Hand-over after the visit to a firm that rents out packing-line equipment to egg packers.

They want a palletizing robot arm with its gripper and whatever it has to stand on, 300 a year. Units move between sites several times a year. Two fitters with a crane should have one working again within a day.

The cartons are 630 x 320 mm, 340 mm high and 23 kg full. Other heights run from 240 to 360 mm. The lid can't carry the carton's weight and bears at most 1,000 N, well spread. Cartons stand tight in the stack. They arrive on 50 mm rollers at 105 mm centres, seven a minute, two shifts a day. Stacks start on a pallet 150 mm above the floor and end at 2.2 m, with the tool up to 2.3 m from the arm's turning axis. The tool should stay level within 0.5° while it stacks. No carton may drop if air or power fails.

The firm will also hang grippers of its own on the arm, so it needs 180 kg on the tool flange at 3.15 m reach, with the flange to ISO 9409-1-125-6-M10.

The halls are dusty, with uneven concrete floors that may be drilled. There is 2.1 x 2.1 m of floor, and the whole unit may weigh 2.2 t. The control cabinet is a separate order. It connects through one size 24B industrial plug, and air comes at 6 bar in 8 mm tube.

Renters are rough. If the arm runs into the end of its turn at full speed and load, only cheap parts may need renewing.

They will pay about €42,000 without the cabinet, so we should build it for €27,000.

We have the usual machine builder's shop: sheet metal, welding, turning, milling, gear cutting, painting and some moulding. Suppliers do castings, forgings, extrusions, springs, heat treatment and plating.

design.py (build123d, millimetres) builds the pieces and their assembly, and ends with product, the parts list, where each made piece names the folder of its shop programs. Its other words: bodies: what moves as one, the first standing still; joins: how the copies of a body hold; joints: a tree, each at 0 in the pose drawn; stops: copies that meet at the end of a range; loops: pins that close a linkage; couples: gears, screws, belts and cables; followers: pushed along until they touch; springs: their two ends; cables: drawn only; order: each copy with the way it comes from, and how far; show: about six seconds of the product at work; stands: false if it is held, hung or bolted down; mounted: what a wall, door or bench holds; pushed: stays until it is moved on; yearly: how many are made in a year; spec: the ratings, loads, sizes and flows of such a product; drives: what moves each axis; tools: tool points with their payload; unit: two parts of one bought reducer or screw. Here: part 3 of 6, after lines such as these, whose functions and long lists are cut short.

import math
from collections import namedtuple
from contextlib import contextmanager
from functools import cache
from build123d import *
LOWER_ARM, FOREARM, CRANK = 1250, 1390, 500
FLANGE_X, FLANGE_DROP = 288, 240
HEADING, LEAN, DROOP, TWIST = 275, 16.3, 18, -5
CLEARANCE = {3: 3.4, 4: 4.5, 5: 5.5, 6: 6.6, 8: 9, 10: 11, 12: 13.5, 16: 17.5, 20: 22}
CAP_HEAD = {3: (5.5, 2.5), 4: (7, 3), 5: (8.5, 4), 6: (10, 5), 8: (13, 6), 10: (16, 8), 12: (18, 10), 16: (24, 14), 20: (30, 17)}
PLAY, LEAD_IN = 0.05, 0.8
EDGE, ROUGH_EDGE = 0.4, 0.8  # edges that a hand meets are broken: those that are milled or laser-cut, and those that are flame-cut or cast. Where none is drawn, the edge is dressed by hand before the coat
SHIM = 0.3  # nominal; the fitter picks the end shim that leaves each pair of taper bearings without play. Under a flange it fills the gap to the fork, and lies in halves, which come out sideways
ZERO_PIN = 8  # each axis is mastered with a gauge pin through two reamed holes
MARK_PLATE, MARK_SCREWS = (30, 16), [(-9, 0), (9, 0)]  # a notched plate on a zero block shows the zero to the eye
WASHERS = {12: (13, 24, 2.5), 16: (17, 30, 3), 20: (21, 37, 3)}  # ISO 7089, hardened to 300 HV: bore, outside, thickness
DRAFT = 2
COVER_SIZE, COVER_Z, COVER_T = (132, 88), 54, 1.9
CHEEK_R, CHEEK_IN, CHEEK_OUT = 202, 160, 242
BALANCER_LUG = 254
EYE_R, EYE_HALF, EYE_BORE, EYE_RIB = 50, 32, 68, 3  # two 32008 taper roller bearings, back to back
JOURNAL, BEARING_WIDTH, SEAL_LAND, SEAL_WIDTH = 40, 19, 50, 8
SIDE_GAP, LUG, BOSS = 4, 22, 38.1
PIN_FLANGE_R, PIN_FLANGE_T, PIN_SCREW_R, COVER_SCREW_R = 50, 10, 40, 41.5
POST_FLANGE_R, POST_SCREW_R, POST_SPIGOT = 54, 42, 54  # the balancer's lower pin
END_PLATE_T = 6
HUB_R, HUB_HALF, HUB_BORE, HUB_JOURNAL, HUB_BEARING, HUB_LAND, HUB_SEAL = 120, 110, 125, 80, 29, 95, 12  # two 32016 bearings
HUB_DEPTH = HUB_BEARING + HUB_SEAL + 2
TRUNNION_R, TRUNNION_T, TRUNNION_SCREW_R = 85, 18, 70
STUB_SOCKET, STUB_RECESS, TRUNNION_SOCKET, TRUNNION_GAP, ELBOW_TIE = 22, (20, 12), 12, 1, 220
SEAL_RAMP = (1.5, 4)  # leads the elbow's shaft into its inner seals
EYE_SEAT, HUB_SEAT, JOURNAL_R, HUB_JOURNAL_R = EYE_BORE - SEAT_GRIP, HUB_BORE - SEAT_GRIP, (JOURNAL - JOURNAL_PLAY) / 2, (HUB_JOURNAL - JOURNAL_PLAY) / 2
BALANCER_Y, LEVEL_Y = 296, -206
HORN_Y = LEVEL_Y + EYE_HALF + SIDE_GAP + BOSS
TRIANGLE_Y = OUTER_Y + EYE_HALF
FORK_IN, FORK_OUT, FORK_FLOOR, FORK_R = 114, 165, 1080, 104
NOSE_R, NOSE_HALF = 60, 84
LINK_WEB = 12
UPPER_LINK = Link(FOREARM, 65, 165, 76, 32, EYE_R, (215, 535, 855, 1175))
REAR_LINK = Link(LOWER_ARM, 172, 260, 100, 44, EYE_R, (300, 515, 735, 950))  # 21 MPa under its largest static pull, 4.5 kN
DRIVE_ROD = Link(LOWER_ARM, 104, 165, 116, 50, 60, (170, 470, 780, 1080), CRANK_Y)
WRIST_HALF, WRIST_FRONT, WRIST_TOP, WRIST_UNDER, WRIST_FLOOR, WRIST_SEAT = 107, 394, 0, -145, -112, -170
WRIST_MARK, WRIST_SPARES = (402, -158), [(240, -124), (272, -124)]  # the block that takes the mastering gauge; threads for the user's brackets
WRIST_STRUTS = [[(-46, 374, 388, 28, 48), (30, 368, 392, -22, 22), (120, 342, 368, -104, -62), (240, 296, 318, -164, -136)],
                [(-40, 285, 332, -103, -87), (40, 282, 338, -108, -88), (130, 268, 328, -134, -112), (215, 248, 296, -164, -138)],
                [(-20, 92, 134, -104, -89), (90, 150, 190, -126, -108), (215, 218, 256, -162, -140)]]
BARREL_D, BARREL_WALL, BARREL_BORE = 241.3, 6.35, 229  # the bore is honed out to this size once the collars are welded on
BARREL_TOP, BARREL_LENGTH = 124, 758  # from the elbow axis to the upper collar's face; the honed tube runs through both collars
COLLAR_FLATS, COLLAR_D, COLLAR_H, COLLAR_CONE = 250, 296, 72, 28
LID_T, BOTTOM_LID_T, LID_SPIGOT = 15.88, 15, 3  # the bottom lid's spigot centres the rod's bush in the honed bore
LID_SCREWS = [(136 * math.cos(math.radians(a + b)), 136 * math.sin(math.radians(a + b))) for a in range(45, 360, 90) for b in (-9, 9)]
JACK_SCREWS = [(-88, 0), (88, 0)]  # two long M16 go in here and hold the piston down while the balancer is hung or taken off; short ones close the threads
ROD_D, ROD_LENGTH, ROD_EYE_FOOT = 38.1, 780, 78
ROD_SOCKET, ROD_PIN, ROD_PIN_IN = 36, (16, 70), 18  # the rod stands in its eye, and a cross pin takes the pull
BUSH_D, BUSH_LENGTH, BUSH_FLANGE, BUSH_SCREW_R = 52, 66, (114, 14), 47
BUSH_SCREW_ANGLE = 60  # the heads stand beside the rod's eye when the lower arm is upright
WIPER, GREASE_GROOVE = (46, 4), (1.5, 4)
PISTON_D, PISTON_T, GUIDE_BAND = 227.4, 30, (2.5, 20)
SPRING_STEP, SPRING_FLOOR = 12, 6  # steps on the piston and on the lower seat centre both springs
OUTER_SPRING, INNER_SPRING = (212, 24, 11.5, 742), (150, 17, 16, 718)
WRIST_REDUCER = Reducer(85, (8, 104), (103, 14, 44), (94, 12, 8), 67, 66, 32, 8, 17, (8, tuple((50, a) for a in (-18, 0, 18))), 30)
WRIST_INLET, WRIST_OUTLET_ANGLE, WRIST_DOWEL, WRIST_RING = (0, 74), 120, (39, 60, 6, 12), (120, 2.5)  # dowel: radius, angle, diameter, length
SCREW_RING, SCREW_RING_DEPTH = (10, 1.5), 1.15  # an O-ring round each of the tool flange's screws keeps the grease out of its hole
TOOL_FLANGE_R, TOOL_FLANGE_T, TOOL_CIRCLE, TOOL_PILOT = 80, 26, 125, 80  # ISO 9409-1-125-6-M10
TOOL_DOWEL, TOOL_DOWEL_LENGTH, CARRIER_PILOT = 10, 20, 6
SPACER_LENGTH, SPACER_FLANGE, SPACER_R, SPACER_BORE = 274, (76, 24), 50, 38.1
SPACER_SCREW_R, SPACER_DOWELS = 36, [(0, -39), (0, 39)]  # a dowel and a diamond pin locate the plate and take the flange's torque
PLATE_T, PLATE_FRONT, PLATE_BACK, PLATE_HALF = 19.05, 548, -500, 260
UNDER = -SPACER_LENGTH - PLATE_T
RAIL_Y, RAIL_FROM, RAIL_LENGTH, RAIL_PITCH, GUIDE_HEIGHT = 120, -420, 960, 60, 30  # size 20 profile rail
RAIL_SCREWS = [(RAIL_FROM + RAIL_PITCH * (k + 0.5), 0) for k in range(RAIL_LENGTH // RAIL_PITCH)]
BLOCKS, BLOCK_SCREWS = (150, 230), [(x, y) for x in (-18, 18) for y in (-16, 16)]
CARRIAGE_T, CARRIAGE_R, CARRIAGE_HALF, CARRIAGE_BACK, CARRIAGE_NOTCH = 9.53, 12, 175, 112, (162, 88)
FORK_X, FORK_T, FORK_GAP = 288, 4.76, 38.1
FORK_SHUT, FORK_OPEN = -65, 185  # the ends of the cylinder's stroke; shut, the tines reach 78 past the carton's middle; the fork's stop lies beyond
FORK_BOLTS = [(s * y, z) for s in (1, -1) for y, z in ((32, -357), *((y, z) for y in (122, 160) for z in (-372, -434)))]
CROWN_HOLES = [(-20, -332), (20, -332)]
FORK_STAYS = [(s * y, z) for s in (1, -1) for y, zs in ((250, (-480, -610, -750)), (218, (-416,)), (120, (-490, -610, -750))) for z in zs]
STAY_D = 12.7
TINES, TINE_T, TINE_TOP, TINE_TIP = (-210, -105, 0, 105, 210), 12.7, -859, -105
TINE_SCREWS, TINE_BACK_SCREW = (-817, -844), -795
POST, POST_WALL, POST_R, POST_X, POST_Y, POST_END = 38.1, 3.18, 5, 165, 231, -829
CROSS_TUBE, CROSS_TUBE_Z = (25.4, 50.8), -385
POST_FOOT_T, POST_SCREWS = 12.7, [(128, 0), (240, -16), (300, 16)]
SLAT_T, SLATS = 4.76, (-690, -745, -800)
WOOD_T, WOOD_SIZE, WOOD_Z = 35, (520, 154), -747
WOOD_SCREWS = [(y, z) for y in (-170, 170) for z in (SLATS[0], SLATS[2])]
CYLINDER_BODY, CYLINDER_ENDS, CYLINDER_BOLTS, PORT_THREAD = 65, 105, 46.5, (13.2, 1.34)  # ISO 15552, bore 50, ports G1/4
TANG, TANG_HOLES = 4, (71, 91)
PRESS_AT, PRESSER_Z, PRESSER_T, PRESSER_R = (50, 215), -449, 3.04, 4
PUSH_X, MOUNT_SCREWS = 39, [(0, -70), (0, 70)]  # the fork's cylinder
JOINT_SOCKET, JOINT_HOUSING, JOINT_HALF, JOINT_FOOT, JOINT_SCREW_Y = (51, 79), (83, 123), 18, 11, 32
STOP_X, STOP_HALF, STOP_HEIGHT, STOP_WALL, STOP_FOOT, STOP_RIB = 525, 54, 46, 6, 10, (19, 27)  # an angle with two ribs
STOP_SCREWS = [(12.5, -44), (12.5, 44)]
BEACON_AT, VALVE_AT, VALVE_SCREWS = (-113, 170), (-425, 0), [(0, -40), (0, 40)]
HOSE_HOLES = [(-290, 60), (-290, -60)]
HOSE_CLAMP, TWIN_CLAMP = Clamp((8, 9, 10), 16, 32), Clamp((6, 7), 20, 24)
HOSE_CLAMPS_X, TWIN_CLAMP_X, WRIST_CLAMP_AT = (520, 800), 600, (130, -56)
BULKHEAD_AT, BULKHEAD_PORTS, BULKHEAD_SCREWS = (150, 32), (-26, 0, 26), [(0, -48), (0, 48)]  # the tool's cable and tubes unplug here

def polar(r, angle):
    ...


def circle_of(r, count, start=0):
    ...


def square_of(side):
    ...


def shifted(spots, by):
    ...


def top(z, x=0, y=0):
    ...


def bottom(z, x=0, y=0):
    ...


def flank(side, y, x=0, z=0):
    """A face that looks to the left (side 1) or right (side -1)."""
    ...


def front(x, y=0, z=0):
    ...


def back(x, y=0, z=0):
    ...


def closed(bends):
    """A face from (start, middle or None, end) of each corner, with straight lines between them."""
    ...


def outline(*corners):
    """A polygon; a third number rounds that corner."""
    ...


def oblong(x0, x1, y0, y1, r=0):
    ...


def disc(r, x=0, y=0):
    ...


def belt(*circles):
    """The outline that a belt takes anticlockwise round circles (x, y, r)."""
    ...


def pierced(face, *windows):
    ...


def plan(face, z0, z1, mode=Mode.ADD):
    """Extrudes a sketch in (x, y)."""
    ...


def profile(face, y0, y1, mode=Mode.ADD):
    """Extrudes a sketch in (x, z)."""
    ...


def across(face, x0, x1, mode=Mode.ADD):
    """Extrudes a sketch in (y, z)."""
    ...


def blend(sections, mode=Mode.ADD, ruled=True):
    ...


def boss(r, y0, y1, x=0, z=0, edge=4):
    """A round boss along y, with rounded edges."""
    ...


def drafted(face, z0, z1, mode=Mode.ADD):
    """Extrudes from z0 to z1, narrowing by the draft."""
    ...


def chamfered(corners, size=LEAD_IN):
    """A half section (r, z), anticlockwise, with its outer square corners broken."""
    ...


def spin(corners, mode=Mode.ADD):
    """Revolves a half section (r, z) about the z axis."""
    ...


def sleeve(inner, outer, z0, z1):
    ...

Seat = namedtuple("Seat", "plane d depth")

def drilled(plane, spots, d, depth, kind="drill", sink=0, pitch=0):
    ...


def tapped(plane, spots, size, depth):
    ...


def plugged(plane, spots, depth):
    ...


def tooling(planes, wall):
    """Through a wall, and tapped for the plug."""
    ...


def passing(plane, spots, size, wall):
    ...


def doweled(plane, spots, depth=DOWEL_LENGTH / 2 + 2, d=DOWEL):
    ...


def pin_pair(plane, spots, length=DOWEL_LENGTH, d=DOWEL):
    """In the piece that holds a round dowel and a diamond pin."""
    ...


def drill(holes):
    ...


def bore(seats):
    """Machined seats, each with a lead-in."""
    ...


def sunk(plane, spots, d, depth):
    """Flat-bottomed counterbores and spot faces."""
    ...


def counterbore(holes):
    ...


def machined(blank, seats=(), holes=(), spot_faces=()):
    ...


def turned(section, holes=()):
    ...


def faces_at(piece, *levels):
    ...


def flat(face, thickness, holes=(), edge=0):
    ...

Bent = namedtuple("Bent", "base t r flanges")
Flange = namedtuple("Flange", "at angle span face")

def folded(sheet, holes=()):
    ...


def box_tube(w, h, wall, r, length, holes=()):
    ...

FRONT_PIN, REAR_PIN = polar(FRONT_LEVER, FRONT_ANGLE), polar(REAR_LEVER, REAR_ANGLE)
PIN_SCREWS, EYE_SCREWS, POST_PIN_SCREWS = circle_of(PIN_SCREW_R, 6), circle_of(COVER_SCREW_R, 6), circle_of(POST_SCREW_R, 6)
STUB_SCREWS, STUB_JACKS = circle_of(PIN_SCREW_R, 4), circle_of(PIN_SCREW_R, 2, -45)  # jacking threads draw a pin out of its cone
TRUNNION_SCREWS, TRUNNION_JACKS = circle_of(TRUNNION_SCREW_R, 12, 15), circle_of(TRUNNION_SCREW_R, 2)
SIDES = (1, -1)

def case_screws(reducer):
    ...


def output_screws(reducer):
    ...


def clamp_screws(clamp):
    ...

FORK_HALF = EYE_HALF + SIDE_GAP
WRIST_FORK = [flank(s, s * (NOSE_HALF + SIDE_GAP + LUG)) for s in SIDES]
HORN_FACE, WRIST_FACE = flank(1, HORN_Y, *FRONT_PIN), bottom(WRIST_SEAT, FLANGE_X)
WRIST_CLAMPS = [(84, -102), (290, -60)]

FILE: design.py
@cache
def wrist_casting():
    half, inner, horn = WRIST_HALF, NOSE_HALF + SIDE_GAP, HORN_Y - BOSS
    with BuildPart() as wrist:
        plan(outline((-40, -half), (WRIST_FRONT, -half, 85), (WRIST_FRONT, half, 85), (-40, half)), WRIST_UNDER, WRIST_TOP)
        profile(outline((-60, -20), (100, WRIST_UNDER, 40), (400, WRIST_UNDER), (400, 20), (-60, 20)), -half - 1, half + 1, Mode.INTERSECT)
        plan(outline((-80, -inner), (WRIST_FRONT - 19, -inner, 66), (WRIST_FRONT - 19, inner, 66), (-80, inner)), WRIST_FLOOR, 20, Mode.SUBTRACT)
        plan(oblong(-80, 115, -inner, inner), WRIST_UNDER, 20, Mode.SUBTRACT)
        profile(outline((66, -34, 6), (66, -58, 8), (102, -86, 14), (270, -86, 14), (270, -34, 14)), -half, half, Mode.SUBTRACT)
        across(outline((-76, -102, 14), (52, -102, 22), (52, -48, 22), (-8, 20), (-76, 20)), 335, 400, Mode.SUBTRACT)
        for s in SIDES:
            boss(57, *sorted((s * (inner - 0.5), s * (inner + LUG))), edge=3)
        profile(disc(56, *FRONT_PIN), horn, HORN_Y)
        for rows in WRIST_STRUTS:
            blend([top(z) * oblong(x0, x1, y0, y1, 6) for z, x0, x1, y0, y1 in rows], ruled=False)
        profile(disc(PIN_FLANGE_R + 8, *FRONT_PIN), HORN_Y, HORN_Y + 30, Mode.SUBTRACT)
        plan(disc(WRIST_REDUCER.flange[0], FLANGE_X), WRIST_SEAT, WRIST_UNDER + 12)
        plan(disc(WRIST_REDUCER.case - 3, FLANGE_X), WRIST_SEAT, WRIST_FLOOR, Mode.SUBTRACT)
        plan(disc(WRIST_REDUCER.case + 1.5, FLANGE_X), WRIST_SEAT + 36, WRIST_FLOOR, Mode.SUBTRACT)
        plan(belt(*((BULKHEAD_AT[0], BULKHEAD_AT[1] + y, 14) for y in BULKHEAD_PORTS[::2])), WRIST_SEAT, WRIST_FLOOR, Mode.SUBTRACT)  # hose way
        across(oblong(-20, 20, WRIST_SEAT + 1, WRIST_UNDER + 2, 3), WRIST_FRONT - 12, WRIST_MARK[0])  # zero block
        profile(disc(SEAL_LAND / 2 - 3), -200, 200, Mode.SUBTRACT)
        profile(disc(SEAL_LAND / 2 - 3, *FRONT_PIN), -200, -100, Mode.SUBTRACT)
    return wrist.part


def wrist_seats():
    return [*(Seat(face, SEAL_LAND, LUG + 1) for face in WRIST_FORK), Seat(flank(-1, HORN_Y - BOSS, *FRONT_PIN), SEAL_LAND, BOSS + 1), Seat(HORN_FACE, SEAL_LAND, 2), Seat(WRIST_FACE, 2 * WRIST_REDUCER.case, 37)]


WRIST_MARK_FACE = front(WRIST_MARK[0], z=WRIST_MARK[1])


def wrist_holes():
    return [*(h for face in WRIST_FORK for h in tapped(face, STUB_SCREWS, 6, 14)), *tapped(HORN_FACE, PIN_SCREWS, 6, 14), *tapped(WRIST_FACE, case_screws(WRIST_REDUCER), 8, 18),
            *tapped(top(WRIST_FLOOR), shifted(BULKHEAD_SCREWS, BULKHEAD_AT) + shifted(clamp_screws(TWIN_CLAMP), WRIST_CLAMP_AT), 5, 14),
            *doweled(WRIST_MARK_FACE, [(0, 0)], 12, ZERO_PIN), *tapped(WRIST_MARK_FACE, MARK_SCREWS, 4, 8), *(h for x, z in WRIST_SPARES for h in tapped(flank(1, WRIST_HALF, x, z), [(0, 0)], 6, 9))]


def wrist_clamps():
    return tooling([flank(s, s * WRIST_HALF, *at) for s in SIDES for at in WRIST_CLAMPS], 19)


def make_wrist():
    return machined(wrist_casting(), wrist_seats(), wrist_holes() + wrist_clamps())


# ================================================================ links, triangle and eyes: flat castings with draft, pins along z
def eye_boss(r, x=0, y=0, below=-EYE_HALF, above=EYE_HALF, core=EYE_BORE / 2 - 4, z=0):
    slope = math.tan(math.radians(DRAFT))
    add(Pos(x, y, z) * Solid.revolve(Plane.XZ * outline((0, below), (r, below), (r + slope * max(above, -below), 0), (r, above), (0, above)), 360, Axis.Z))
    plan(disc(core, x, y), z + below, z + above, Mode.SUBTRACT)


def eye_seats(x=0, y=0, z=0):
    return [Seat(top(z + EYE_HALF, x, y), EYE_SEAT, EYE_HALF - EYE_RIB), Seat(bottom(z - EYE_HALF, x, y), EYE_SEAT, EYE_HALF - EYE_RIB)]


@cache
def link_casting(link):
    length, bow, knee, depth, width, eye, ribs, offset = link
    middle = lambda x: bow * min(x / knee, 1, (length - x) / knee)
    half = lambda x: min(depth / 2, eye - 10 + (depth / 2 - eye + 10) * min(x, length - x) / knee) if depth / 2 > eye - 10 else depth / 2
    stations = (0, knee, length - knee, length)
    bar = outline(*((x, middle(x) - half(x), 110 * (0 < x < length)) for x in stations), *((x, middle(x) + half(x), 180 * (0 < x < length)) for x in stations[::-1]))
    ends = (eye + 8, *ribs, length - eye - 8)
    with BuildPart() as beam:
        for s in SIDES:
            drafted(bar, 0, s * width / 2)
        for x0, x1 in zip(ends, ends[1:]):
            xs = [x0 + 6, *(k for k in stations[1:3] if x0 + 36 < k < x1 - 36), x1 - 6]
            rim = lambda x: 13 if knee < x < length - knee else 16
            corner = lambda x: 14 if x in (xs[0], xs[-1]) else 50
            pocket = outline(*((x, middle(x) - half(x) + rim(x) - 3, corner(x)) for x in xs), *((x, middle(x) + half(x) - rim(x) + 3, corner(x)) for x in xs[::-1]))
            for s in SIDES:
                drafted(pocket, s * (width / 2 + 1), s * LINK_WEB / 2, Mode.SUBTRACT)
    with BuildPart() as piece:
        add(Rot(0, -math.degrees(math.atan2(offset, length)), 0) * beam.part)
        eye_boss(eye)
        eye_boss(eye, length, z=offset)
    return piece.part


def link_seats(link):
    return eye_seats() + eye_seats(link.length, z=link.offset)


def link_clamps(link):
    return tooling([top(LINK_WEB / 2 + link.offset * x / link.length, x, link.bow) for x in (link.ribs[0] + 60, link.ribs[-1] - 60)], LINK_WEB)


def upper_link_holes():
    return tapped(bottom(-EYE_HALF), EYE_SCREWS, 5, 12) + tapped(top(EYE_HALF, FOREARM), EYE_SCREWS, 5, 12)


def make_upper_link():
    return machined(link_casting(UPPER_LINK), link_seats(UPPER_LINK), upper_link_holes() + link_clamps(UPPER_LINK))


def rear_link_holes():
    return tapped(bottom(-EYE_HALF), EYE_SCREWS + shifted(EYE_SCREWS, (LOWER_ARM, 0)), 5, 12)


def make_rear_link():
    return machined(link_casting(REAR_LINK), link_seats(REAR_LINK), rear_link_holes() + link_clamps(REAR_LINK))


def make_drive_rod():
    return machined(link_casting(DRIVE_ROD), link_seats(DRIVE_ROD), link_clamps(DRIVE_ROD))


TRIANGLE_FACE = BOSS / 2
TRIANGLE_CLAMPS = [(120, 150), (-230, 140), (-10, 120)]


@cache
def triangle_casting():
    corners = [(0, 0, 62), (*FRONT_PIN, 48), (*REAR_PIN, 48)]
    with BuildPart() as triangle:
        for s in SIDES:
            drafted(belt(*corners), 0, s * (TRIANGLE_FACE - 4))
            drafted(belt(*((x, y, r - 14) for x, y, r in corners)), s * TRIANGLE_FACE, s * 5, Mode.SUBTRACT)
        eye_boss(66, below=TRIANGLE_FACE - 2 * EYE_HALF, above=TRIANGLE_FACE)
        for pin in (FRONT_PIN, REAR_PIN):
            eye_boss(54, *pin, -TRIANGLE_FACE, TRIANGLE_FACE, SEAL_LAND / 2 - 3)
    return triangle.part


def triangle_seats():
    return eye_seats(z=TRIANGLE_FACE - EYE_HALF) + [Seat(top(TRIANGLE_FACE, *pin), SEAL_LAND, BOSS + 1) for pin in (FRONT_PIN, REAR_PIN)]


def triangle_holes():
    return tapped(top(TRIANGLE_FACE), EYE_SCREWS, 5, 12) + tapped(top(TRIANGLE_FACE), shifted(PIN_SCREWS, FRONT_PIN) + shifted(PIN_SCREWS, REAR_PIN), 6, 14)


def triangle_clamps():
    return tooling([top(5, *at) for at in TRIANGLE_CLAMPS], 10)


def make_triangle():
    with BuildPart() as triangle:
        add(triangle_casting())
        chamfer([e for face in faces_at(triangle, TRIANGLE_FACE, TRIANGLE_FACE - 2 * EYE_HALF) for e in face.outer_wire().edges()], ROUGH_EDGE)
    return machined(triangle.part, triangle_seats(), triangle_holes() + triangle_clamps())


# ================================================================ pins and covers, each from the face that its flange lies on
SEAL_ZONE = EYE_HALF - EYE_RIB - BEARING_WIDTH
BEARING_PAIR = 2 * (BEARING_WIDTH + EYE_RIB) - SHIM
LAND_R = (SEAL_LAND - PLAY) / 2
STUB_SEAT = PIN_FLANGE_T - STUB_RECESS[1]
TRUNNION_END = HUB_HALF - HUB_DEPTH - FORK_OUT - SHIM
TRUNNION_NECK = TRUNNION_END + HUB_BEARING


def through_pin_section(wall, journal):
    neck = -wall - SIDE_GAP - SEAL_ZONE
    return [(0, neck - journal), (JOURNAL_R, neck - journal), (JOURNAL_R, neck), (LAND_R, neck), (LAND_R, 0), (PIN_FLANGE_R, 0), (PIN_FLANGE_R, PIN_FLANGE_T), (0, PIN_FLANGE_T)]


def journal_end(eye):
    """The outer part of a pin whose eye is centred that far from the flange's seat."""
    neck = eye - EYE_HALF + SEAL_ZONE
    return [(LAND_R, neck), (JOURNAL_R, neck), (JOURNAL_R, neck + BEARING_PAIR), (0, neck + BEARING_PAIR)]


def fork_pin_section(half):
    """Through an eye of that half width, into the stub pin."""
    return through_pin_section(LUG + SHIM, 2 * (half - SEAL_ZONE) + STUB_SOCKET - SHIM)


def stub_pin_section():
    neck, hole, recess = -LUG - SHIM - SIDE_GAP - SEAL_ZONE, CLEARANCE[12] / 2, STUB_RECESS[0] / 2
    return [(JOURNAL / 2, neck), (LAND_R, neck), (LAND_R, 0), (PIN_FLANGE_R, 0), (PIN_FLANGE_R, PIN_FLANGE_T), (recess, PIN_FLANGE_T), (recess, STUB_SEAT), (hole, STUB_SEAT),
            (hole, neck + STUB_SOCKET), (JOURNAL / 2, neck + STUB_SOCKET)]


def trunnion_shaft():
    """The left trunnion's journal runs on through the hub, and ends in a spigot."""
    mouth = TRUNNION_END - 2 * (HUB_HALF - HUB_DEPTH)
    tip, shoulder = mouth - TRUNNION_SOCKET + SHIM, mouth + TRUNNION_GAP
    return [(0, tip), (JOURNAL_R, tip), (JOURNAL_R, shoulder), (HUB_JOURNAL_R - SEAL_RAMP[0], shoulder), (HUB_JOURNAL_R, shoulder + SEAL_RAMP[1])]


def trunnion_socket():
    floor = TRUNNION_END + TRUNNION_SOCKET
    return [(0, floor), (JOURNAL / 2, floor), (JOURNAL / 2, TRUNNION_END), (HUB_JOURNAL_R, TRUNNION_END)]


def trunnion_section(inner_end, eye, step, waist):
    land, nose = (HUB_LAND - PLAY) / 2, eye - EYE_HALF - SIDE_GAP
    return [*inner_end, (HUB_JOURNAL_R, TRUNNION_NECK), (land, TRUNNION_NECK), (land, 0), (TRUNNION_R, 0), (TRUNNION_R, TRUNNION_T),
            (58, TRUNNION_T), (58, 38), (48, 38), (48, step), (waist, step), (waist, nose), (LAND_R, nose), *journal_end(eye)]


STUB_PIN_SECTION, LINK_PIN_SECTION = stub_pin_section(), through_pin_section(BOSS, BEARING_PAIR)
DRIVE_ROD_PIN_SECTION, WRIST_PIN_SECTION = fork_pin_section(EYE_HALF), fork_pin_section(NOSE_HALF)
POST_PIN_SECTION = [(0, -POST_SPIGOT), (LAND_R, -POST_SPIGOT), (LAND_R, 0), (POST_FLANGE_R, 0), (POST_FLANGE_R, PIN_FLANGE_T), (LAND_R, PIN_FLANGE_T), *journal_end(BALANCER_Y - CHEEK_OUT)]
TRUNNION_STEP = 64
BALANCER_TRUNNION_SECTION = trunnion_section(trunnion_shaft(), BALANCER_Y - FORK_OUT - SHIM, TRUNNION_STEP, 30)
TRIANGLE_TRUNNION_SECTION = trunnion_section(trunnion_socket(), -TRIANGLE_Y - FORK_OUT - SHIM, 42, 44)
EYE_COVER_SECTION = [(29, -3), (EYE_BORE / 2 - PLAY, -3), (EYE_BORE / 2 - PLAY, 0), (48, 0), (48, 5), (35, 5), (35, 13), (0, 13), (0, 10), (29, 10)]
END_PLATE_SECTION = sleeve(6.75, SEAL_LAND / 2 - 0.5, 0, END_PLATE_T)


def stub_pin_holes():
    face = top(PIN_FLANGE_T)
    return passing(face, STUB_SCREWS, 6, PIN_FLANGE_T) + tapped(face, STUB_JACKS, 6, PIN_FLANGE_T + 2)


def make_stub_pin():
    return turned(STUB_PIN_SECTION, stub_pin_holes())


def fork_pin_holes(section):
    """From each end a way leads to the room between the cones: grease goes in at the flange and comes out at the tip"""
    tip = section[0][1]
    inlet, outlet = -SHIM - LUG - FORK_HALF, tip - SHIM + STUB_SOCKET + BEARING_WIDTH + EYE_RIB
    holes = stub_pin_holes() + tapped(top(PIN_FLANGE_T), [(0, 0)], 8, 14) + tapped(bottom(tip), [(0, 0)], 12, 23)
    for end, side in ((top(PIN_FLANGE_T), front(JOURNAL / 2, z=inlet)), (bottom(tip), back(-JOURNAL / 2, z=outlet))):
        holes += drilled(end, [(0, 0)], 6, abs(end.origin.Z - side.origin.Z) + 3) + drilled(side, [(0, 0)], 4, JOURNAL / 2 - 1)
    return holes


def make_drive_rod_pin():
    return turned(DRIVE_ROD_PIN_SECTION, fork_pin_holes(DRIVE_ROD_PIN_SECTION))


def make_wrist_pin():
    return turned(WRIST_PIN_SECTION, fork_pin_holes(WRIST_PIN_SECTION))


def link_pin_holes():
    return passing(top(PIN_FLANGE_T), PIN_SCREWS, 6, PIN_FLANGE_T) + tapped(bottom(LINK_PIN_SECTION[0][1]), [(0, 0)], 12, 23)


def make_link_pin():
    return turned(LINK_PIN_SECTION, link_pin_holes())


def post_pin_holes():
    return passing(top(PIN_FLANGE_T), POST_PIN_SCREWS, 10, PIN_FLANGE_T) + tapped(top(POST_PIN_SECTION[-1][1]), [(0, 0)], 12, 23)


def make_post_pin():
    return turned(POST_PIN_SECTION, post_pin_holes())


def trunnion_holes():
    face = top(TRUNNION_T)
    return passing(face, TRUNNION_SCREWS, 10, TRUNNION_T) + tapped(face, TRUNNION_JACKS, 8, TRUNNION_T + 3)


def balancer_trunnion_holes():
    tip, end = BALANCER_TRUNNION_SECTION[0][1], BALANCER_TRUNNION_SECTION[-1][1]
    return [*trunnion_holes(), *tapped(top(end), [(0, 0)], 12, 23), *tapped(bottom(tip), [(0, 0)], 12, 26),
            *drilled(top(TRUNNION_STEP), circle_of(38.5, 10), 13, 14), *tapped(top(38), circle_of(53, 6), 5, 8)]


def make_balancer_trunnion():
    return turned(BALANCER_TRUNNION_SECTION, balancer_trunnion_holes())


def triangle_trunnion_holes():
    """The tie's hole is drilled from both ends."""
    floor, end = TRIANGLE_TRUNNION_SECTION[0][1], TRIANGLE_TRUNNION_SECTION[-1][1]
    return trunnion_holes() + [h for face in (top(end), bottom(floor)) for h in passing(face, [(0, 0)], 12, (end - floor) / 2)]


def make_triangle_trunnion():
    return turned(TRIANGLE_TRUNNION_SECTION, triangle_trunnion_holes())


def eye_cover_holes():
    return passing(top(5), EYE_SCREWS, 5, 5)


def make_eye_cover():
    return turned(EYE_COVER_SECTION, eye_cover_holes())


def make_end_plate():
    return turned(END_PLATE_SECTION)


def half_shim(outer, inner, screws, hole, jack):
    """It ends short of the jacking screws, which lie on the line through `jack`."""
    turn = Rot(0, 0, math.degrees(math.atan2(jack[1], jack[0])))
    return (pierced(disc(outer), disc(inner), *(disc(hole / 2, *s) for s in screws)) & turn * oblong(-outer, outer, 5, outer + 1)).face()


def pin_shim_face():
    return half_shim(PIN_FLANGE_R, SEAL_LAND / 2 + 1, STUB_SCREWS, 7, STUB_JACKS[0])


def make_pin_shim():
    return flat(pin_shim_face(), SHIM)


def trunnion_shim_face():
    return half_shim(TRUNNION_R, HUB_LAND / 2 + 1, TRUNNION_SCREWS, 11.5, TRUNNION_JACKS[0])


def make_trunnion_shim():
    return flat(trunnion_shim_face(), SHIM)


def end_shim_face():
    return pierced(disc(JOURNAL / 2 - 1), disc(6.75))


def make_end_shim():
    return flat(end_shim_face(), SHIM)


# ================================================================ balancer
TOP_EYE_FOOT, TOP_EYE_SCREWS = BARREL_TOP - LID_T, [(-30, 0), (30, 0)]
# The barrel is a tube with two collars welded on, then honed and faced at both ends in one holding, since the lathe is too short for one casting
COLLAR_BORE, BARREL_END_STOCK = BARREL_D + 0.2, 0.45
COLLAR_SECTION = [(COLLAR_BORE / 2, 0), (COLLAR_D / 2, 0), (COLLAR_D / 2, COLLAR_H - 14), (COLLAR_FLATS / 2 - 1, COLLAR_H + COLLAR_CONE), (COLLAR_BORE / 2, COLLAR_H + COLLAR_CONE)]
BUSH_SCREWS = [spot for s in SIDES for spot in circle_of(BUSH_SCREW_R, 2, s * BUSH_SCREW_ANGLE)]


def make_barrel():
    return flat(pierced(disc(BARREL_D / 2), disc(BARREL_BORE / 2)), BARREL_LENGTH)


def collar_holes():
    return tapped(bottom(0), LID_SCREWS, 10, 24)


def make_barrel_collar():
    half = COLLAR_FLATS / 2
    with BuildPart() as collar:
        spin(chamfered(COLLAR_SECTION))
        plan(oblong(-half, half, -half, half), 0, 2 * COLLAR_H, Mode.INTERSECT)
        drill(collar_holes())
    return collar.part


def lid_face(*windows):
    half, r = COLLAR_FLATS / 2, COLLAR_D / 2
    corner = math.degrees(math.acos(half / r))
    return pierced(closed([tuple(Vector(polar(r, a + b)) for b in (corner, 45, 90 - corner)) for a in range(0, 360, 90)]), *windows)


def top_lid_holes():
    face = top(LID_T)
    return passing(face, LID_SCREWS, 10, LID_T) + passing(face, TOP_EYE_SCREWS, 16, LID_T) + tapped(face, JACK_SCREWS, 16, LID_T + 4) + drilled(face, [(0, -76)], 5, LID_T + 1)  # and a vent


def make_top_lid():
    return flat(lid_face(), LID_T, top_lid_holes())


def bottom_lid_face():
    return lid_face(disc(BUSH_D / 2 - 3))


LID_SPIGOT_R = (BARREL_BORE - PLAY) / 2


def bottom_lid_seats():
    return [Seat(top(BOTTOM_LID_T), BUSH_D, BOTTOM_LID_T + LID_SPIGOT + 0.5)]


def bottom_lid_holes():
    face = top(BOTTOM_LID_T)
    return drilled(face, LID_SCREWS, CLEARANCE[10], BOTTOM_LID_T + 1, sink=22.4) + tapped(face, BUSH_SCREWS, 6, BOTTOM_LID_T + LID_SPIGOT + 2)


def make_bottom_lid():
    with BuildPart() as lid:
        plan(bottom_lid_face(), 0, BOTTOM_LID_T)
        spin([(0, -LID_SPIGOT), (LID_SPIGOT_R - LEAD_IN, -LID_SPIGOT), (LID_SPIGOT_R, LEAD_IN - LID_SPIGOT), (LID_SPIGOT_R, 0), (0, 0)])
        bore(bottom_lid_seats())
        drill(bottom_lid_holes())
    return lid.part


BUSH_BORE, BUSH_T = ROD_D + 0.08, BUSH_FLANGE[1]
BUSH_SECTION = [(BUSH_BORE / 2, -BUSH_LENGTH), ((BUSH_D - PLAY) / 2, -BUSH_LENGTH), ((BUSH_D - PLAY) / 2, 0), (BUSH_FLANGE[0] / 2, 0), (BUSH_FLANGE[0] / 2, BUSH_T), (WIPER[0] / 2, BUSH_T),
                (WIPER[0] / 2, BUSH_T - WIPER[1]), (BUSH_BORE / 2, BUSH_T - WIPER[1])]
BUSH_GROOVE, NIPPLE_FACE = (BUSH_BORE / 2 + GREASE_GROOVE[0], 6 - GREASE_GROOVE[1], 6), back(-BUSH_FLANGE[0] / 2, z=6)
OUTER_SPIGOT, INNER_SPIGOT = (outside / 2 - wire - 1 for outside, wire, _, _ in (OUTER_SPRING, INNER_SPRING))
BAND_R = BARREL_BORE / 2 - 0.1
BAND_GROOVE = (BAND_R - GUIDE_BAND[0], (PISTON_T - GUIDE_BAND[1]) / 2, (PISTON_T + GUIDE_BAND[1]) / 2)
PISTON_WEB = 20  # between the rod's end and its screw's head
PISTON_SECTION = [(ROD_D / 2 + PLAY, -2 * SPRING_STEP), (INNER_SPIGOT, -2 * SPRING_STEP), (INNER_SPIGOT, -SPRING_STEP), (OUTER_SPIGOT, -SPRING_STEP), (OUTER_SPIGOT, 0), (PISTON_D / 2, 0),
                  (PISTON_D / 2, PISTON_T), (66, PISTON_T), (66, PISTON_WEB - SPRING_STEP), (11, PISTON_WEB - SPRING_STEP), (11, -SPRING_STEP), (ROD_D / 2 + PLAY, -SPRING_STEP)]
SPRING_SEAT_R = OUTER_SPRING[0] / 2 + 4  # the bush centres it
SPRING_SEAT_SECTION = [(BUSH_D / 2 + PLAY, 0), (SPRING_SEAT_R, 0), (SPRING_SEAT_R, SPRING_FLOOR), (OUTER_SPIGOT, SPRING_FLOOR), (OUTER_SPIGOT, SPRING_FLOOR + SPRING_STEP), (INNER_SPIGOT, SPRING_FLOOR + SPRING_STEP),
                       (INNER_SPIGOT, SPRING_FLOOR + 2 * SPRING_STEP), (BUSH_D / 2 + PLAY, SPRING_FLOOR + 2 * SPRING_STEP)]


def rod_bush_holes():
    return passing(top(BUSH_T), BUSH_SCREWS, 6, BUSH_T) + tapped(NIPPLE_FACE, [(0, 0)], 6, 9) + drilled(NIPPLE_FACE, [(0, 0)], 4, (BUSH_FLANGE[0] - ROD_D) / 2 + 1)


def make_rod_bush():
    with BuildPart() as bush:
        spin(chamfered(BUSH_SECTION))
        spin(sleeve(0, *BUSH_GROOVE), Mode.SUBTRACT)
        drill(rod_bush_holes())
    return bush.part


def make_wiper():
    return turned(sleeve(ROD_D / 2, WIPER[0] / 2, BUSH_T - WIPER[1], BUSH_T))


def make_grease_nipple():
    with BuildPart() as nipple:
        spin([*shank(6, 5.5), (3, 0), (3, 3), (2.2, 4.5), (2.2, 5.5), (3.25, 7.5, 1.5), (2, 10), (0, 10)])
        plan(hexagon(7), 0, 3)
    return nipple.part


def piston_holes():
    """Air passes from one side to the other."""
    return drilled(top(PISTON_WEB - SPRING_STEP), circle_of(40, 4), 20, PISTON_WEB + SPRING_STEP + 1)


def make_piston():
    with BuildPart() as piston:
        spin(chamfered(PISTON_SECTION))
        spin(sleeve(BAND_GROOVE[0], PISTON_D, *BAND_GROOVE[1:]), Mode.SUBTRACT)
        drill(piston_holes())
    return piston.part


def make_guide_band():
    return turned(sleeve(BAND_GROOVE[0], BAND_R, BAND_GROOVE[1] + 0.1, BAND_GROOVE[2] - 0.1))


def make_spring_seat():
    return turned(SPRING_SEAT_SECTION)


def piston_rod_holes():
    return tapped(top(ROD_LENGTH), [(0, 0)], 20, 36) + doweled(front(ROD_D / 2, z=ROD_PIN_IN), [(0, 0)], ROD_D + 2, ROD_PIN[0])


def make_piston_rod():
    return flat(disc(ROD_D / 2), ROD_LENGTH, piston_rod_holes())


@cache
def balancer_eye_casting(foot, half, stock=0):
    with BuildPart() as eye:
        for s in SIDES:
            drafted(outline((-half, foot + 3), (-44, 0), (44, 0), (half, foot + 3)), 0, s * (EYE_HALF - 4))
        if not stock:
            plan(oblong(-2 * half, 2 * half, foot, foot + 10), -EYE_HALF, EYE_HALF, Mode.SUBTRACT)
        eye_boss(EYE_R)
    return eye.part


ROD_EYE, TOP_EYE, ROD_FOOT = (ROD_EYE_FOOT, 38), (TOP_EYE_FOOT, 56), ROD_EYE_FOOT - ROD_SOCKET


def rod_socket():
    return Seat(flank(1, ROD_EYE_FOOT), ROD_D + 0.04, ROD_SOCKET)


def rod_eye_holes():
    return tapped(top(EYE_HALF), EYE_SCREWS, 5, 12) + doweled(front(42, ROD_FOOT + ROD_PIN_IN), [(0, 0)], 86, ROD_PIN[0])


def make_rod_eye():
    return machined(balancer_eye_casting(*ROD_EYE), [*eye_seats(), rod_socket()], rod_eye_holes())


def top_eye_holes():
    return tapped(top(EYE_HALF), EYE_SCREWS, 5, 12) + tapped(flank(1, TOP_EYE_FOOT), TOP_EYE_SCREWS, 16, 29)


def make_top_eye():
    return machined(balancer_eye_casting(*TOP_EYE), eye_seats(), top_eye_holes())


BALANCER_SPAN = Vector(polar(LOWER_ARM, 90 - LEAN)) - Vector(0, BALANCER_LUG)
PISTON_AT = ROD_FOOT + ROD_LENGTH + SPRING_STEP  # from the rod's eye to the outer spring's seat
OUTER_LENGTH = round(PISTON_AT - (BALANCER_SPAN.length - BARREL_TOP - BARREL_LENGTH) - LID_SPIGOT - SPRING_FLOOR, 2)
INNER_LENGTH = OUTER_LENGTH - 2 * SPRING_STEP


def make_outer_spring():
    return flat(pierced(disc(OUTER_SPRING[0] / 2), disc(OUTER_SPRING[0] / 2 - OUTER_SPRING[1])), OUTER_LENGTH)


def make_inner_spring():
    return flat(pierced(disc(INNER_SPRING[0] / 2), disc(INNER_SPRING[0] / 2 - INNER_SPRING[1])), INNER_LENGTH)


# ================================================================ gripper
TOOL_SCREWS, SPACER_SCREWS = circle_of(TOOL_CIRCLE / 2, 6, 30), circle_of(SPACER_SCREW_R, 6)
TOOL_DOWEL_AT = (TOOL_CIRCLE / 2, 0)
TOOL_FLANGE_H, WRIST_DOWEL_AT = TOOL_FLANGE_T + CARRIER_PILOT, polar(*WRIST_DOWEL[:2])
RING_GROOVE = (WRIST_RING[0] / 2 - 0.3, WRIST_RING[0] / 2 + 2.9, TOOL_FLANGE_T - 1.9, TOOL_FLANGE_T)
OUTLET_FACE = Plane(Rot(0, 0, WRIST_OUTLET_ANGLE) * front(TOOL_FLANGE_R, z=16).location)
TOOL_FLANGE_SECTION = sleeve(0, TOOL_FLANGE_R, 0, TOOL_FLANGE_H)
SPACER_SECTION = [(SPACER_BORE / 2, -SPACER_LENGTH), (SPACER_R, -SPACER_LENGTH), (SPACER_R, -SPACER_FLANGE[1]), (SPACER_FLANGE[0], -SPACER_FLANGE[1]), (SPACER_FLANGE[0], 0),
                  ((TOOL_PILOT - PLAY) / 2, 0), ((TOOL_PILOT - PLAY) / 2, 6), (SPACER_BORE / 2, 6)]


def tool_flange_seats():
    return [Seat(top(TOOL_FLANGE_H), 2 * WRIST_REDUCER.carrier, CARRIER_PILOT), Seat(bottom(0), TOOL_PILOT, 8)]


def tool_flange_counterbores():
    return sunk(bottom(0), output_screws(WRIST_REDUCER), 14, 10)


def screw_ring_seats():
    return sunk(top(TOOL_FLANGE_T), output_screws(WRIST_REDUCER), SCREW_RING[0] + 2 * SCREW_RING[1], SCREW_RING_DEPTH)


def tool_flange_holes():
    return passing(bottom(0), output_screws(WRIST_REDUCER), 8, TOOL_FLANGE_T) + tapped(bottom(0), TOOL_SCREWS, 10, 15)


def tool_dowel_holes(face, spots=(TOOL_DOWEL_AT,)):
    return doweled(face, spots, TOOL_DOWEL_LENGTH / 2 + 2, TOOL_DOWEL)


def tool_flange_jig_holes():
    """Dowels, the zero pin's hole and the grease outlet."""
    floor = top(TOOL_FLANGE_T)
    return [*tool_dowel_holes(bottom(0)), *doweled(floor, [WRIST_DOWEL_AT], WRIST_DOWEL[3] / 2 + 2, WRIST_DOWEL[2]), *doweled(front(TOOL_FLANGE_R, z=19), [(0, 0)], 9, ZERO_PIN),
            *plugged(OUTLET_FACE, [(0, 0)], 13), *drilled(OUTLET_FACE, [(0, 0)], 6, 36), *drilled(floor, [polar(48, WRIST_OUTLET_ANGLE)], 5, 10)]


def make_tool_flange():
    with BuildPart() as flange:
        spin(chamfered(TOOL_FLANGE_SECTION))
        bore(tool_flange_seats())
        spin(sleeve(*RING_GROOVE), Mode.SUBTRACT)
        drill(tool_flange_holes() + tool_flange_jig_holes())
        counterbore(tool_flange_counterbores() + screw_ring_seats())
    return flange.part

def tool_spacer_holes():
    foot = bottom(-SPACER_LENGTH)
    heads = drilled(bottom(-SPACER_FLANGE[1]), TOOL_SCREWS, CLEARANCE[10], SPACER_FLANGE[1] + 1, sink=22.4)  # countersunk flush, since no counterbore reaches down beside the body
    return [*heads, *tool_dowel_holes(top(0)), *tapped(foot, SPACER_SCREWS, 12, 29), *pin_pair(foot, SPACER_DOWELS, TOOL_DOWEL_LENGTH, TOOL_DOWEL)]


def make_tool_spacer():
    return turned(SPACER_SECTION, tool_spacer_holes())


PRESS_SPOTS = [(PRESS_AT[0], s * PRESS_AT[1]) for s in SIDES]
POST_SPOTS = [(x, s * POST_Y + y) for s in SIDES for x, y in POST_SCREWS]
MOUNT_SPOTS, STOP_SPOTS = shifted(MOUNT_SCREWS, (PUSH_X + PLATE_T / 2, 0)), shifted(STOP_SCREWS, (STOP_X, 0))
RAIL_SPOTS = [spot for s in SIDES for spot in shifted(RAIL_SCREWS, (0, s * RAIL_Y))]
CYLINDER_SPOTS = [spot for at in PRESS_SPOTS for spot in shifted(square_of(CYLINDER_BOLTS), at)]


def gripper_plate_face():
    edge = outline((PLATE_FRONT, -PLATE_HALF, 40), (PLATE_FRONT, PLATE_HALF, 40), (-335, PLATE_HALF, 10), (PLATE_BACK, 85, 10), (PLATE_BACK, -85, 10), (-335, -PLATE_HALF, 10))
    return pierced(edge, oblong(350, 495, -60, 60, 12), oblong(105, 300, -60, 60, 12), oblong(-250, -100, -60, 60, 12), *(disc(21, *s) for s in PRESS_SPOTS), *(disc(20, *s) for s in HOSE_HOLES))


def gripper_plate_holes():
    above, below = top(PLATE_T), bottom(0)
    return [*drilled(below, SPACER_SCREWS, CLEARANCE[12], PLATE_T + 1, sink=26.9), *tool_dowel_holes(above, SPACER_DOWELS),
            *passing(above, CYLINDER_SPOTS + MOUNT_SPOTS + POST_SPOTS + [BEACON_AT], 8, PLATE_T),
            *passing(above, STOP_SPOTS + shifted(VALVE_SCREWS, VALVE_AT), 6, PLATE_T), *tapped(below, RAIL_SPOTS, 5, 14)]


def make_gripper_plate():
    return flat(gripper_plate_face(), PLATE_T, gripper_plate_holes(), EDGE)


def make_rail():
    with BuildPart() as rail:
        across(outline((-10, 0), (10, 0), (10, -6), (7.5, -8), (7.5, -11), (10, -13), (10, -17.5), (-10, -17.5), (-10, -13), (-7.5, -11), (-7.5, -8), (-10, -6)), RAIL_FROM, RAIL_FROM + RAIL_LENGTH)
        drill(drilled(top(0), RAIL_SCREWS, 6, 18.5))  # a size 20 rail's holes: 6, counterbored 9.5 by 8.5
        counterbore(sunk(bottom(-17.5), RAIL_SCREWS, 9.5, 8.5))
    return rail.part


def guide_block_holes():
    return tapped(bottom(-GUIDE_HEIGHT), BLOCK_SCREWS, 5, 8)


def make_guide_block():
    groove = [(10.05, -4.6), (10.05, -6.05), (7.55, -8.05), (7.55, -10.95), (10.05, -12.95), (10.05, -17.55)]
    with BuildPart() as block:
        across(outline((22, -GUIDE_HEIGHT), (22, -4.6), *groove, *((-y, z) for y, z in groove[::-1]), (-22, -4.6), (-22, -GUIDE_HEIGHT)), -38, 38)
        drill(guide_block_holes())
    return block.part


# The carriage lies upside down in its own coordinates: z = 0 is the face on the guide blocks.
CARRIAGE_Z = UNDER - GUIDE_HEIGHT
CARRIAGE_BEND = FORK_X - CARRIAGE_T - CARRIAGE_R
BLOCK_SPOTS = [spot for s in SIDES for x in BLOCKS for spot in shifted(BLOCK_SCREWS, (x, s * RAIL_Y))]
JOINT_X = PUSH_X - FORK_SHUT + sum(JOINT_HOUSING) / 2
JOINT_SPOTS = [(JOINT_X, s * JOINT_SCREW_Y) for s in SIDES]


def carriage_sheet():
    half, (notch, notch_half) = CARRIAGE_HALF, CARRIAGE_NOTCH  # the notch passes the cylinder's mount
    slot, slot_half = PUSH_X - FORK_SHUT + JOINT_HOUSING[1] + 4, JOINT_HALF + 3  # the floating joint lies in the slot
    side = [(CARRIAGE_BEND, half, 0), (CARRIAGE_BACK, half, 15), (CARRIAGE_BACK, notch_half, 6), (notch, notch_half, 10), (notch, slot_half, 5), (slot, slot_half, 5)]
    base = outline(*side, *((x, -y, r) for x, y, r in side[::-1]))
    apron = outline((-half, 0), (half, 0), (half, 112, 10), (100, 112, 10), (85, 62, 10), (-85, 62, 10), (-100, 112, 10), (-half, 112, 10))
    return Bent(base, CARRIAGE_T, CARRIAGE_R, [Flange((CARRIAGE_BEND, 0), -90, (-half, half), apron)])


def carriage_holes():
    return [*passing(top(CARRIAGE_T), BLOCK_SPOTS, 5, CARRIAGE_T), *tapped(top(CARRIAGE_T), JOINT_SPOTS, 8, CARRIAGE_T + 3),
            *passing(front(FORK_X), [(y, CARRIAGE_Z - z) for y, z in FORK_BOLTS], 8, CARRIAGE_T)]


def make_carriage():
    return folded(carriage_sheet(), carriage_holes())


def fork_plate_face(outer):
    foot = -821
    crown = [(171, -343, 10), (100, -338, 10), (62, -302, 10), (34, -302, 8), (16, -322, 8)] if outer else [(171, -343, 10)]
    edge = [(272, foot, 5), (272, -461, 20), (226, -378, 10), (186, -372, 6), *crown]
    tabs = [p for y in TINES for p in ((y - 15, foot), (y - 15, TINE_TOP + 2, 4), (y + 15, TINE_TOP + 2, 4), (y + 15, foot))] if outer else []
    return pierced(outline(*tabs, *edge, *((-y, z, r) for y, z, r in edge[::-1])), oblong(-78, 78, -764, -412, 28), *(belt((s * 196, -730, 32), (s * 196, -490, 32)) for s in SIDES))


def fork_plate_holes(outer):
    face, screws = top(FORK_T), [(y, z) for y in TINES for z in (TINE_SCREWS if outer else [TINE_BACK_SCREW])] + (CROWN_HOLES if outer else [])
    return [*passing(face, FORK_BOLTS, 8, FORK_T), *drilled(face, FORK_STAYS, STAY_D + 0.2, FORK_T + 1), *passing(face, screws, 6, FORK_T)]


def make_outer_fork_plate():
    return flat(fork_plate_face(True), FORK_T, fork_plate_holes(True), EDGE)


def make_inner_fork_plate():
    return flat(fork_plate_face(False), FORK_T, fork_plate_holes(False), EDGE)


STAY_LENGTH = FORK_GAP + 2 * FORK_T


def make_fork_stay():
    return flat(disc(STAY_D / 2), STAY_LENGTH)


FORK_SPACER = (15.875, 3.175)


def make_fork_spacer():
    return flat(pierced(disc(FORK_SPACER[0] / 2), disc(FORK_SPACER[0] / 2 - FORK_SPACER[1])), FORK_GAP)


SHANK = (FORK_X + FORK_T, FORK_X + FORK_T + FORK_GAP)


def tine_face():
    return outline((SHANK[0], -772), (SHANK[0], TINE_TOP, 8), (TINE_TIP, TINE_TOP, 3), (TINE_TIP, TINE_TOP - 9, 3), (SHANK[1], TINE_TOP - 30, 10), (SHANK[1], -772))


def tine_holes():
    return [h for z in TINE_SCREWS for h in tapped(front(SHANK[1], z, TINE_T / 2), [(0, 0)], 6, 14)] + tapped(back(SHANK[0], TINE_BACK_SCREW, TINE_T / 2), [(0, 0)], 6, 14)


def make_tine():
    return flat(tine_face(), TINE_T, tine_holes())


POST_LENGTH, UPRIGHT_LENGTH, POST_SPAN = UNDER - POST_FOOT_T - POST_END, 170, 2 * POST_Y + POST
SLAT_X = POST_X - 1.5 * POST - SLAT_T


def make_post():
    return box_tube(POST, POST, POST_WALL, POST_R, POST_LENGTH)


def make_upright():
    return box_tube(POST, POST, POST_WALL, POST_R, UPRIGHT_LENGTH)


def make_sill():
    return box_tube(POST, POST, POST_WALL, POST_R, POST_SPAN - 2 * POST)


def make_cross_tube():
    return box_tube(*CROSS_TUBE, POST_WALL, POST_R, POST_SPAN)


def post_foot_face():
    return oblong(114, 332, -27, 27, 6)


def post_foot_holes():
    return tapped(top(POST_FOOT_T), POST_SCREWS, 8, POST_FOOT_T + 3)


def make_post_foot():
    return flat(post_foot_face(), POST_FOOT_T, post_foot_holes())


def post_gusset_face():
    return outline((0, 0), (0, -78), (8, -78), (144, -6), (144, 0))


def make_post_gusset():
    return flat(post_gusset_face(), SLAT_T)


def slat_face():
    return pierced(oblong(-POST_SPAN / 2 + 4, POST_SPAN / 2 - 4, -19, 19, 2), *(disc(2.75, y) for y in {y for y, _ in WOOD_SCREWS}))


def make_slat():
    return flat(slat_face(), SLAT_T)


def back_board_holes():
    return drilled(top(WOOD_T), [(y, z - WOOD_Z) for y, z in WOOD_SCREWS], 3, 27)


def make_back_board():
    w, h = WOOD_SIZE
    return flat(oblong(-w / 2, w / 2, -h / 2, h / 2), WOOD_T, back_board_holes())


def presser_sheet():
    half, rise = PRESS_AT[1] - TANG - PRESSER_T - PRESSER_R, PRESSER_Z + PRESSER_T + PRESSER_R
    holes = [(PRESS_AT[0], -SPACER_LENGTH - d - rise) for d in TANG_HOLES]

    def cheek(s):
        edge = outline(*((s * x, y, r) for x, y, r in ((-175, 0, 0), (45, 0, 0), (100, 108, 5), (20, 108, 10), (-175, 8, 0))))
        return pierced(edge, outline((0, 22, 6), (0, 78, 6), (-s * 100, 22, 6)), *(disc(4.5, s * x, y) for x, y in holes))

    base = pierced(oblong(-175, 45, -half, half), *(belt((-130, y, 14), (0, y, 14)) for y in (-130, -45, 45, 130)))
    lips = [Flange((x, 0), angle, (8 - half, half - 8), outline((8 - half, 0), (half - 8, 0), (half - 8, 22, 6), (8 - half, 22, 6))) for x, angle in ((45, -90), (-175, 90))]  # stiffen the span
    return Bent(base, PRESSER_T, PRESSER_R, [*lips, Flange((0, half), 0, (-175, 45), cheek(1)), Flange((0, -half), 180, (-45, 175), cheek(-1))])


def make_presser():
    return folded(presser_sheet())


PUSH_DROP = GUIDE_HEIGHT + CARRIAGE_T + TANG


def cylinder_mount_face(stock=0):
    """Its seat is milled square to the cylinder's face."""
    return pierced(outline((-82, stock), (-82, -30, 8), (-42, -80, 8), (42, -80, 8), (82, -30, 8), (82, stock)), disc(21, 0, -PUSH_DROP))


def cylinder_mount_holes():
    return passing(top(PLATE_T), shifted(square_of(CYLINDER_BOLTS), (0, -PUSH_DROP)), 8, PLATE_T) + tapped(flank(1, 0, z=PLATE_T / 2), [(y, 0) for _, y in MOUNT_SCREWS], 8, 20)


def make_cylinder_mount():
    return flat(cylinder_mount_face(), PLATE_T, cylinder_mount_holes())


def fork_stop_face():
    return outline((-STOP_HALF, 0), (-STOP_HALF, -STOP_HEIGHT, 3), (STOP_HALF, -STOP_HEIGHT, 3), (STOP_HALF, 0))


STOP_BAYS, STOP_BAY_R = [(-STOP_HALF - 12, -STOP_RIB[1]), (-STOP_RIB[0], STOP_RIB[0]), (STOP_RIB[1], STOP_HALF + 12)], 10


def fork_stop_holes():
    return tapped(flank(1, 0), [(y, -x) for x, y in STOP_SCREWS], 6, STOP_FOOT + 2)


def make_fork_stop():
    with BuildPart() as stop:
        plan(fork_stop_face(), 0, PLATE_T)
        for bay in STOP_BAYS:
            plan(oblong(*bay, -2 * STOP_HEIGHT, -STOP_FOOT, STOP_BAY_R), STOP_WALL, PLATE_T, Mode.SUBTRACT)
        drill(fork_stop_holes())
    return stop.part


def mark_plate_face():
    x, y = (size / 2 for size in MARK_PLATE)
    return pierced(outline((-x, -y, 2), (-1.5, -y), (0, 1.5 - y), (1.5, -y), (x, -y, 2), (x, y, 2), (-x, y, 2)), disc(CLEARANCE[8] / 2), *(disc(CLEARANCE[4] / 2, *s) for s in MARK_SCREWS))


def make_mark_plate():
    return flat(mark_plate_face(), COVER_T)


# ================================================================ bought parts
def hexagon(across_flats):
    return outline(*circle_of(across_flats / math.sqrt(3), 6))


def shank(d, length):
    return [(0, -length), (d / 2 - 0.6, -length), (d / 2, 0.6 - length)]


def make_screw(standard, d, length):
    head, key = CAP_HEAD[d]
    with BuildPart() as screw:
        if standard == "ISO4762":
            spin([*shank(d, length), (d / 2, 0), (head / 2, 0), (head / 2, 0.9 * d), (head / 2 - 0.1 * d, d), (0, d)])
            plan(hexagon(key), 0.45 * d, d, Mode.SUBTRACT)
        elif standard == "ISO4017":
            spin([*shank(d, length), (d / 2, 0), (0, 0)])
            plan(hexagon(head), 0, 0.625 * d)
        elif standard == "ISO7380":
            spin([*shank(d, length), (d / 2, 0), (0.875 * d, 0), (0.875 * d, 0.1 * d), (0.65 * d, 0.42 * d), (0.42 * d, 0.55 * d), (0, 0.55 * d)])
            plan(hexagon(0.66 * d), 0.2 * d, d, Mode.SUBTRACT)
        else:  # countersunk
            spin([*shank(d, length), (d / 2, -0.62 * d), (1.12 * d, 0), (0, 0)])
            plan(hexagon(0.6 * d), -0.4 * d, 0, Mode.SUBTRACT)
    return screw.part


def make_nut(d, height, insert=0):
    with BuildPart() as nut:
        plan(pierced(hexagon(CAP_HEAD[d][0]), disc(d / 2)), 0, height - insert)
        if insert:
            spin([(d / 2, height - insert), (0.76 * d, height - insert), (0.76 * d, height, 0.9), (d / 2, height)])
    return nut.part


def make_washer(size):
    hole, outside, thickness = WASHERS[size]
    return flat(pierced(disc(outside / 2), disc(hole / 2)), thickness)


def make_plug(d):
    with BuildPart() as plug:
        spin([*shank(d, 8), (d / 2, 0), (0, 0)])
        plan(hexagon(d / 2), -0.4 * d, 0, Mode.SUBTRACT)
    return plug.part


def make_wood_screw():
    return turned([(0, -25), (2.4, -21), (2.4, 0), (4.75, 0), (4.75, 2), (3, 3.6), (0, 3.6)])


def make_dowel(d, length):
    with BuildPart() as dowel:
        spin(chamfered(sleeve(0, d / 2, 0, length), d / 10))
    return dowel.part
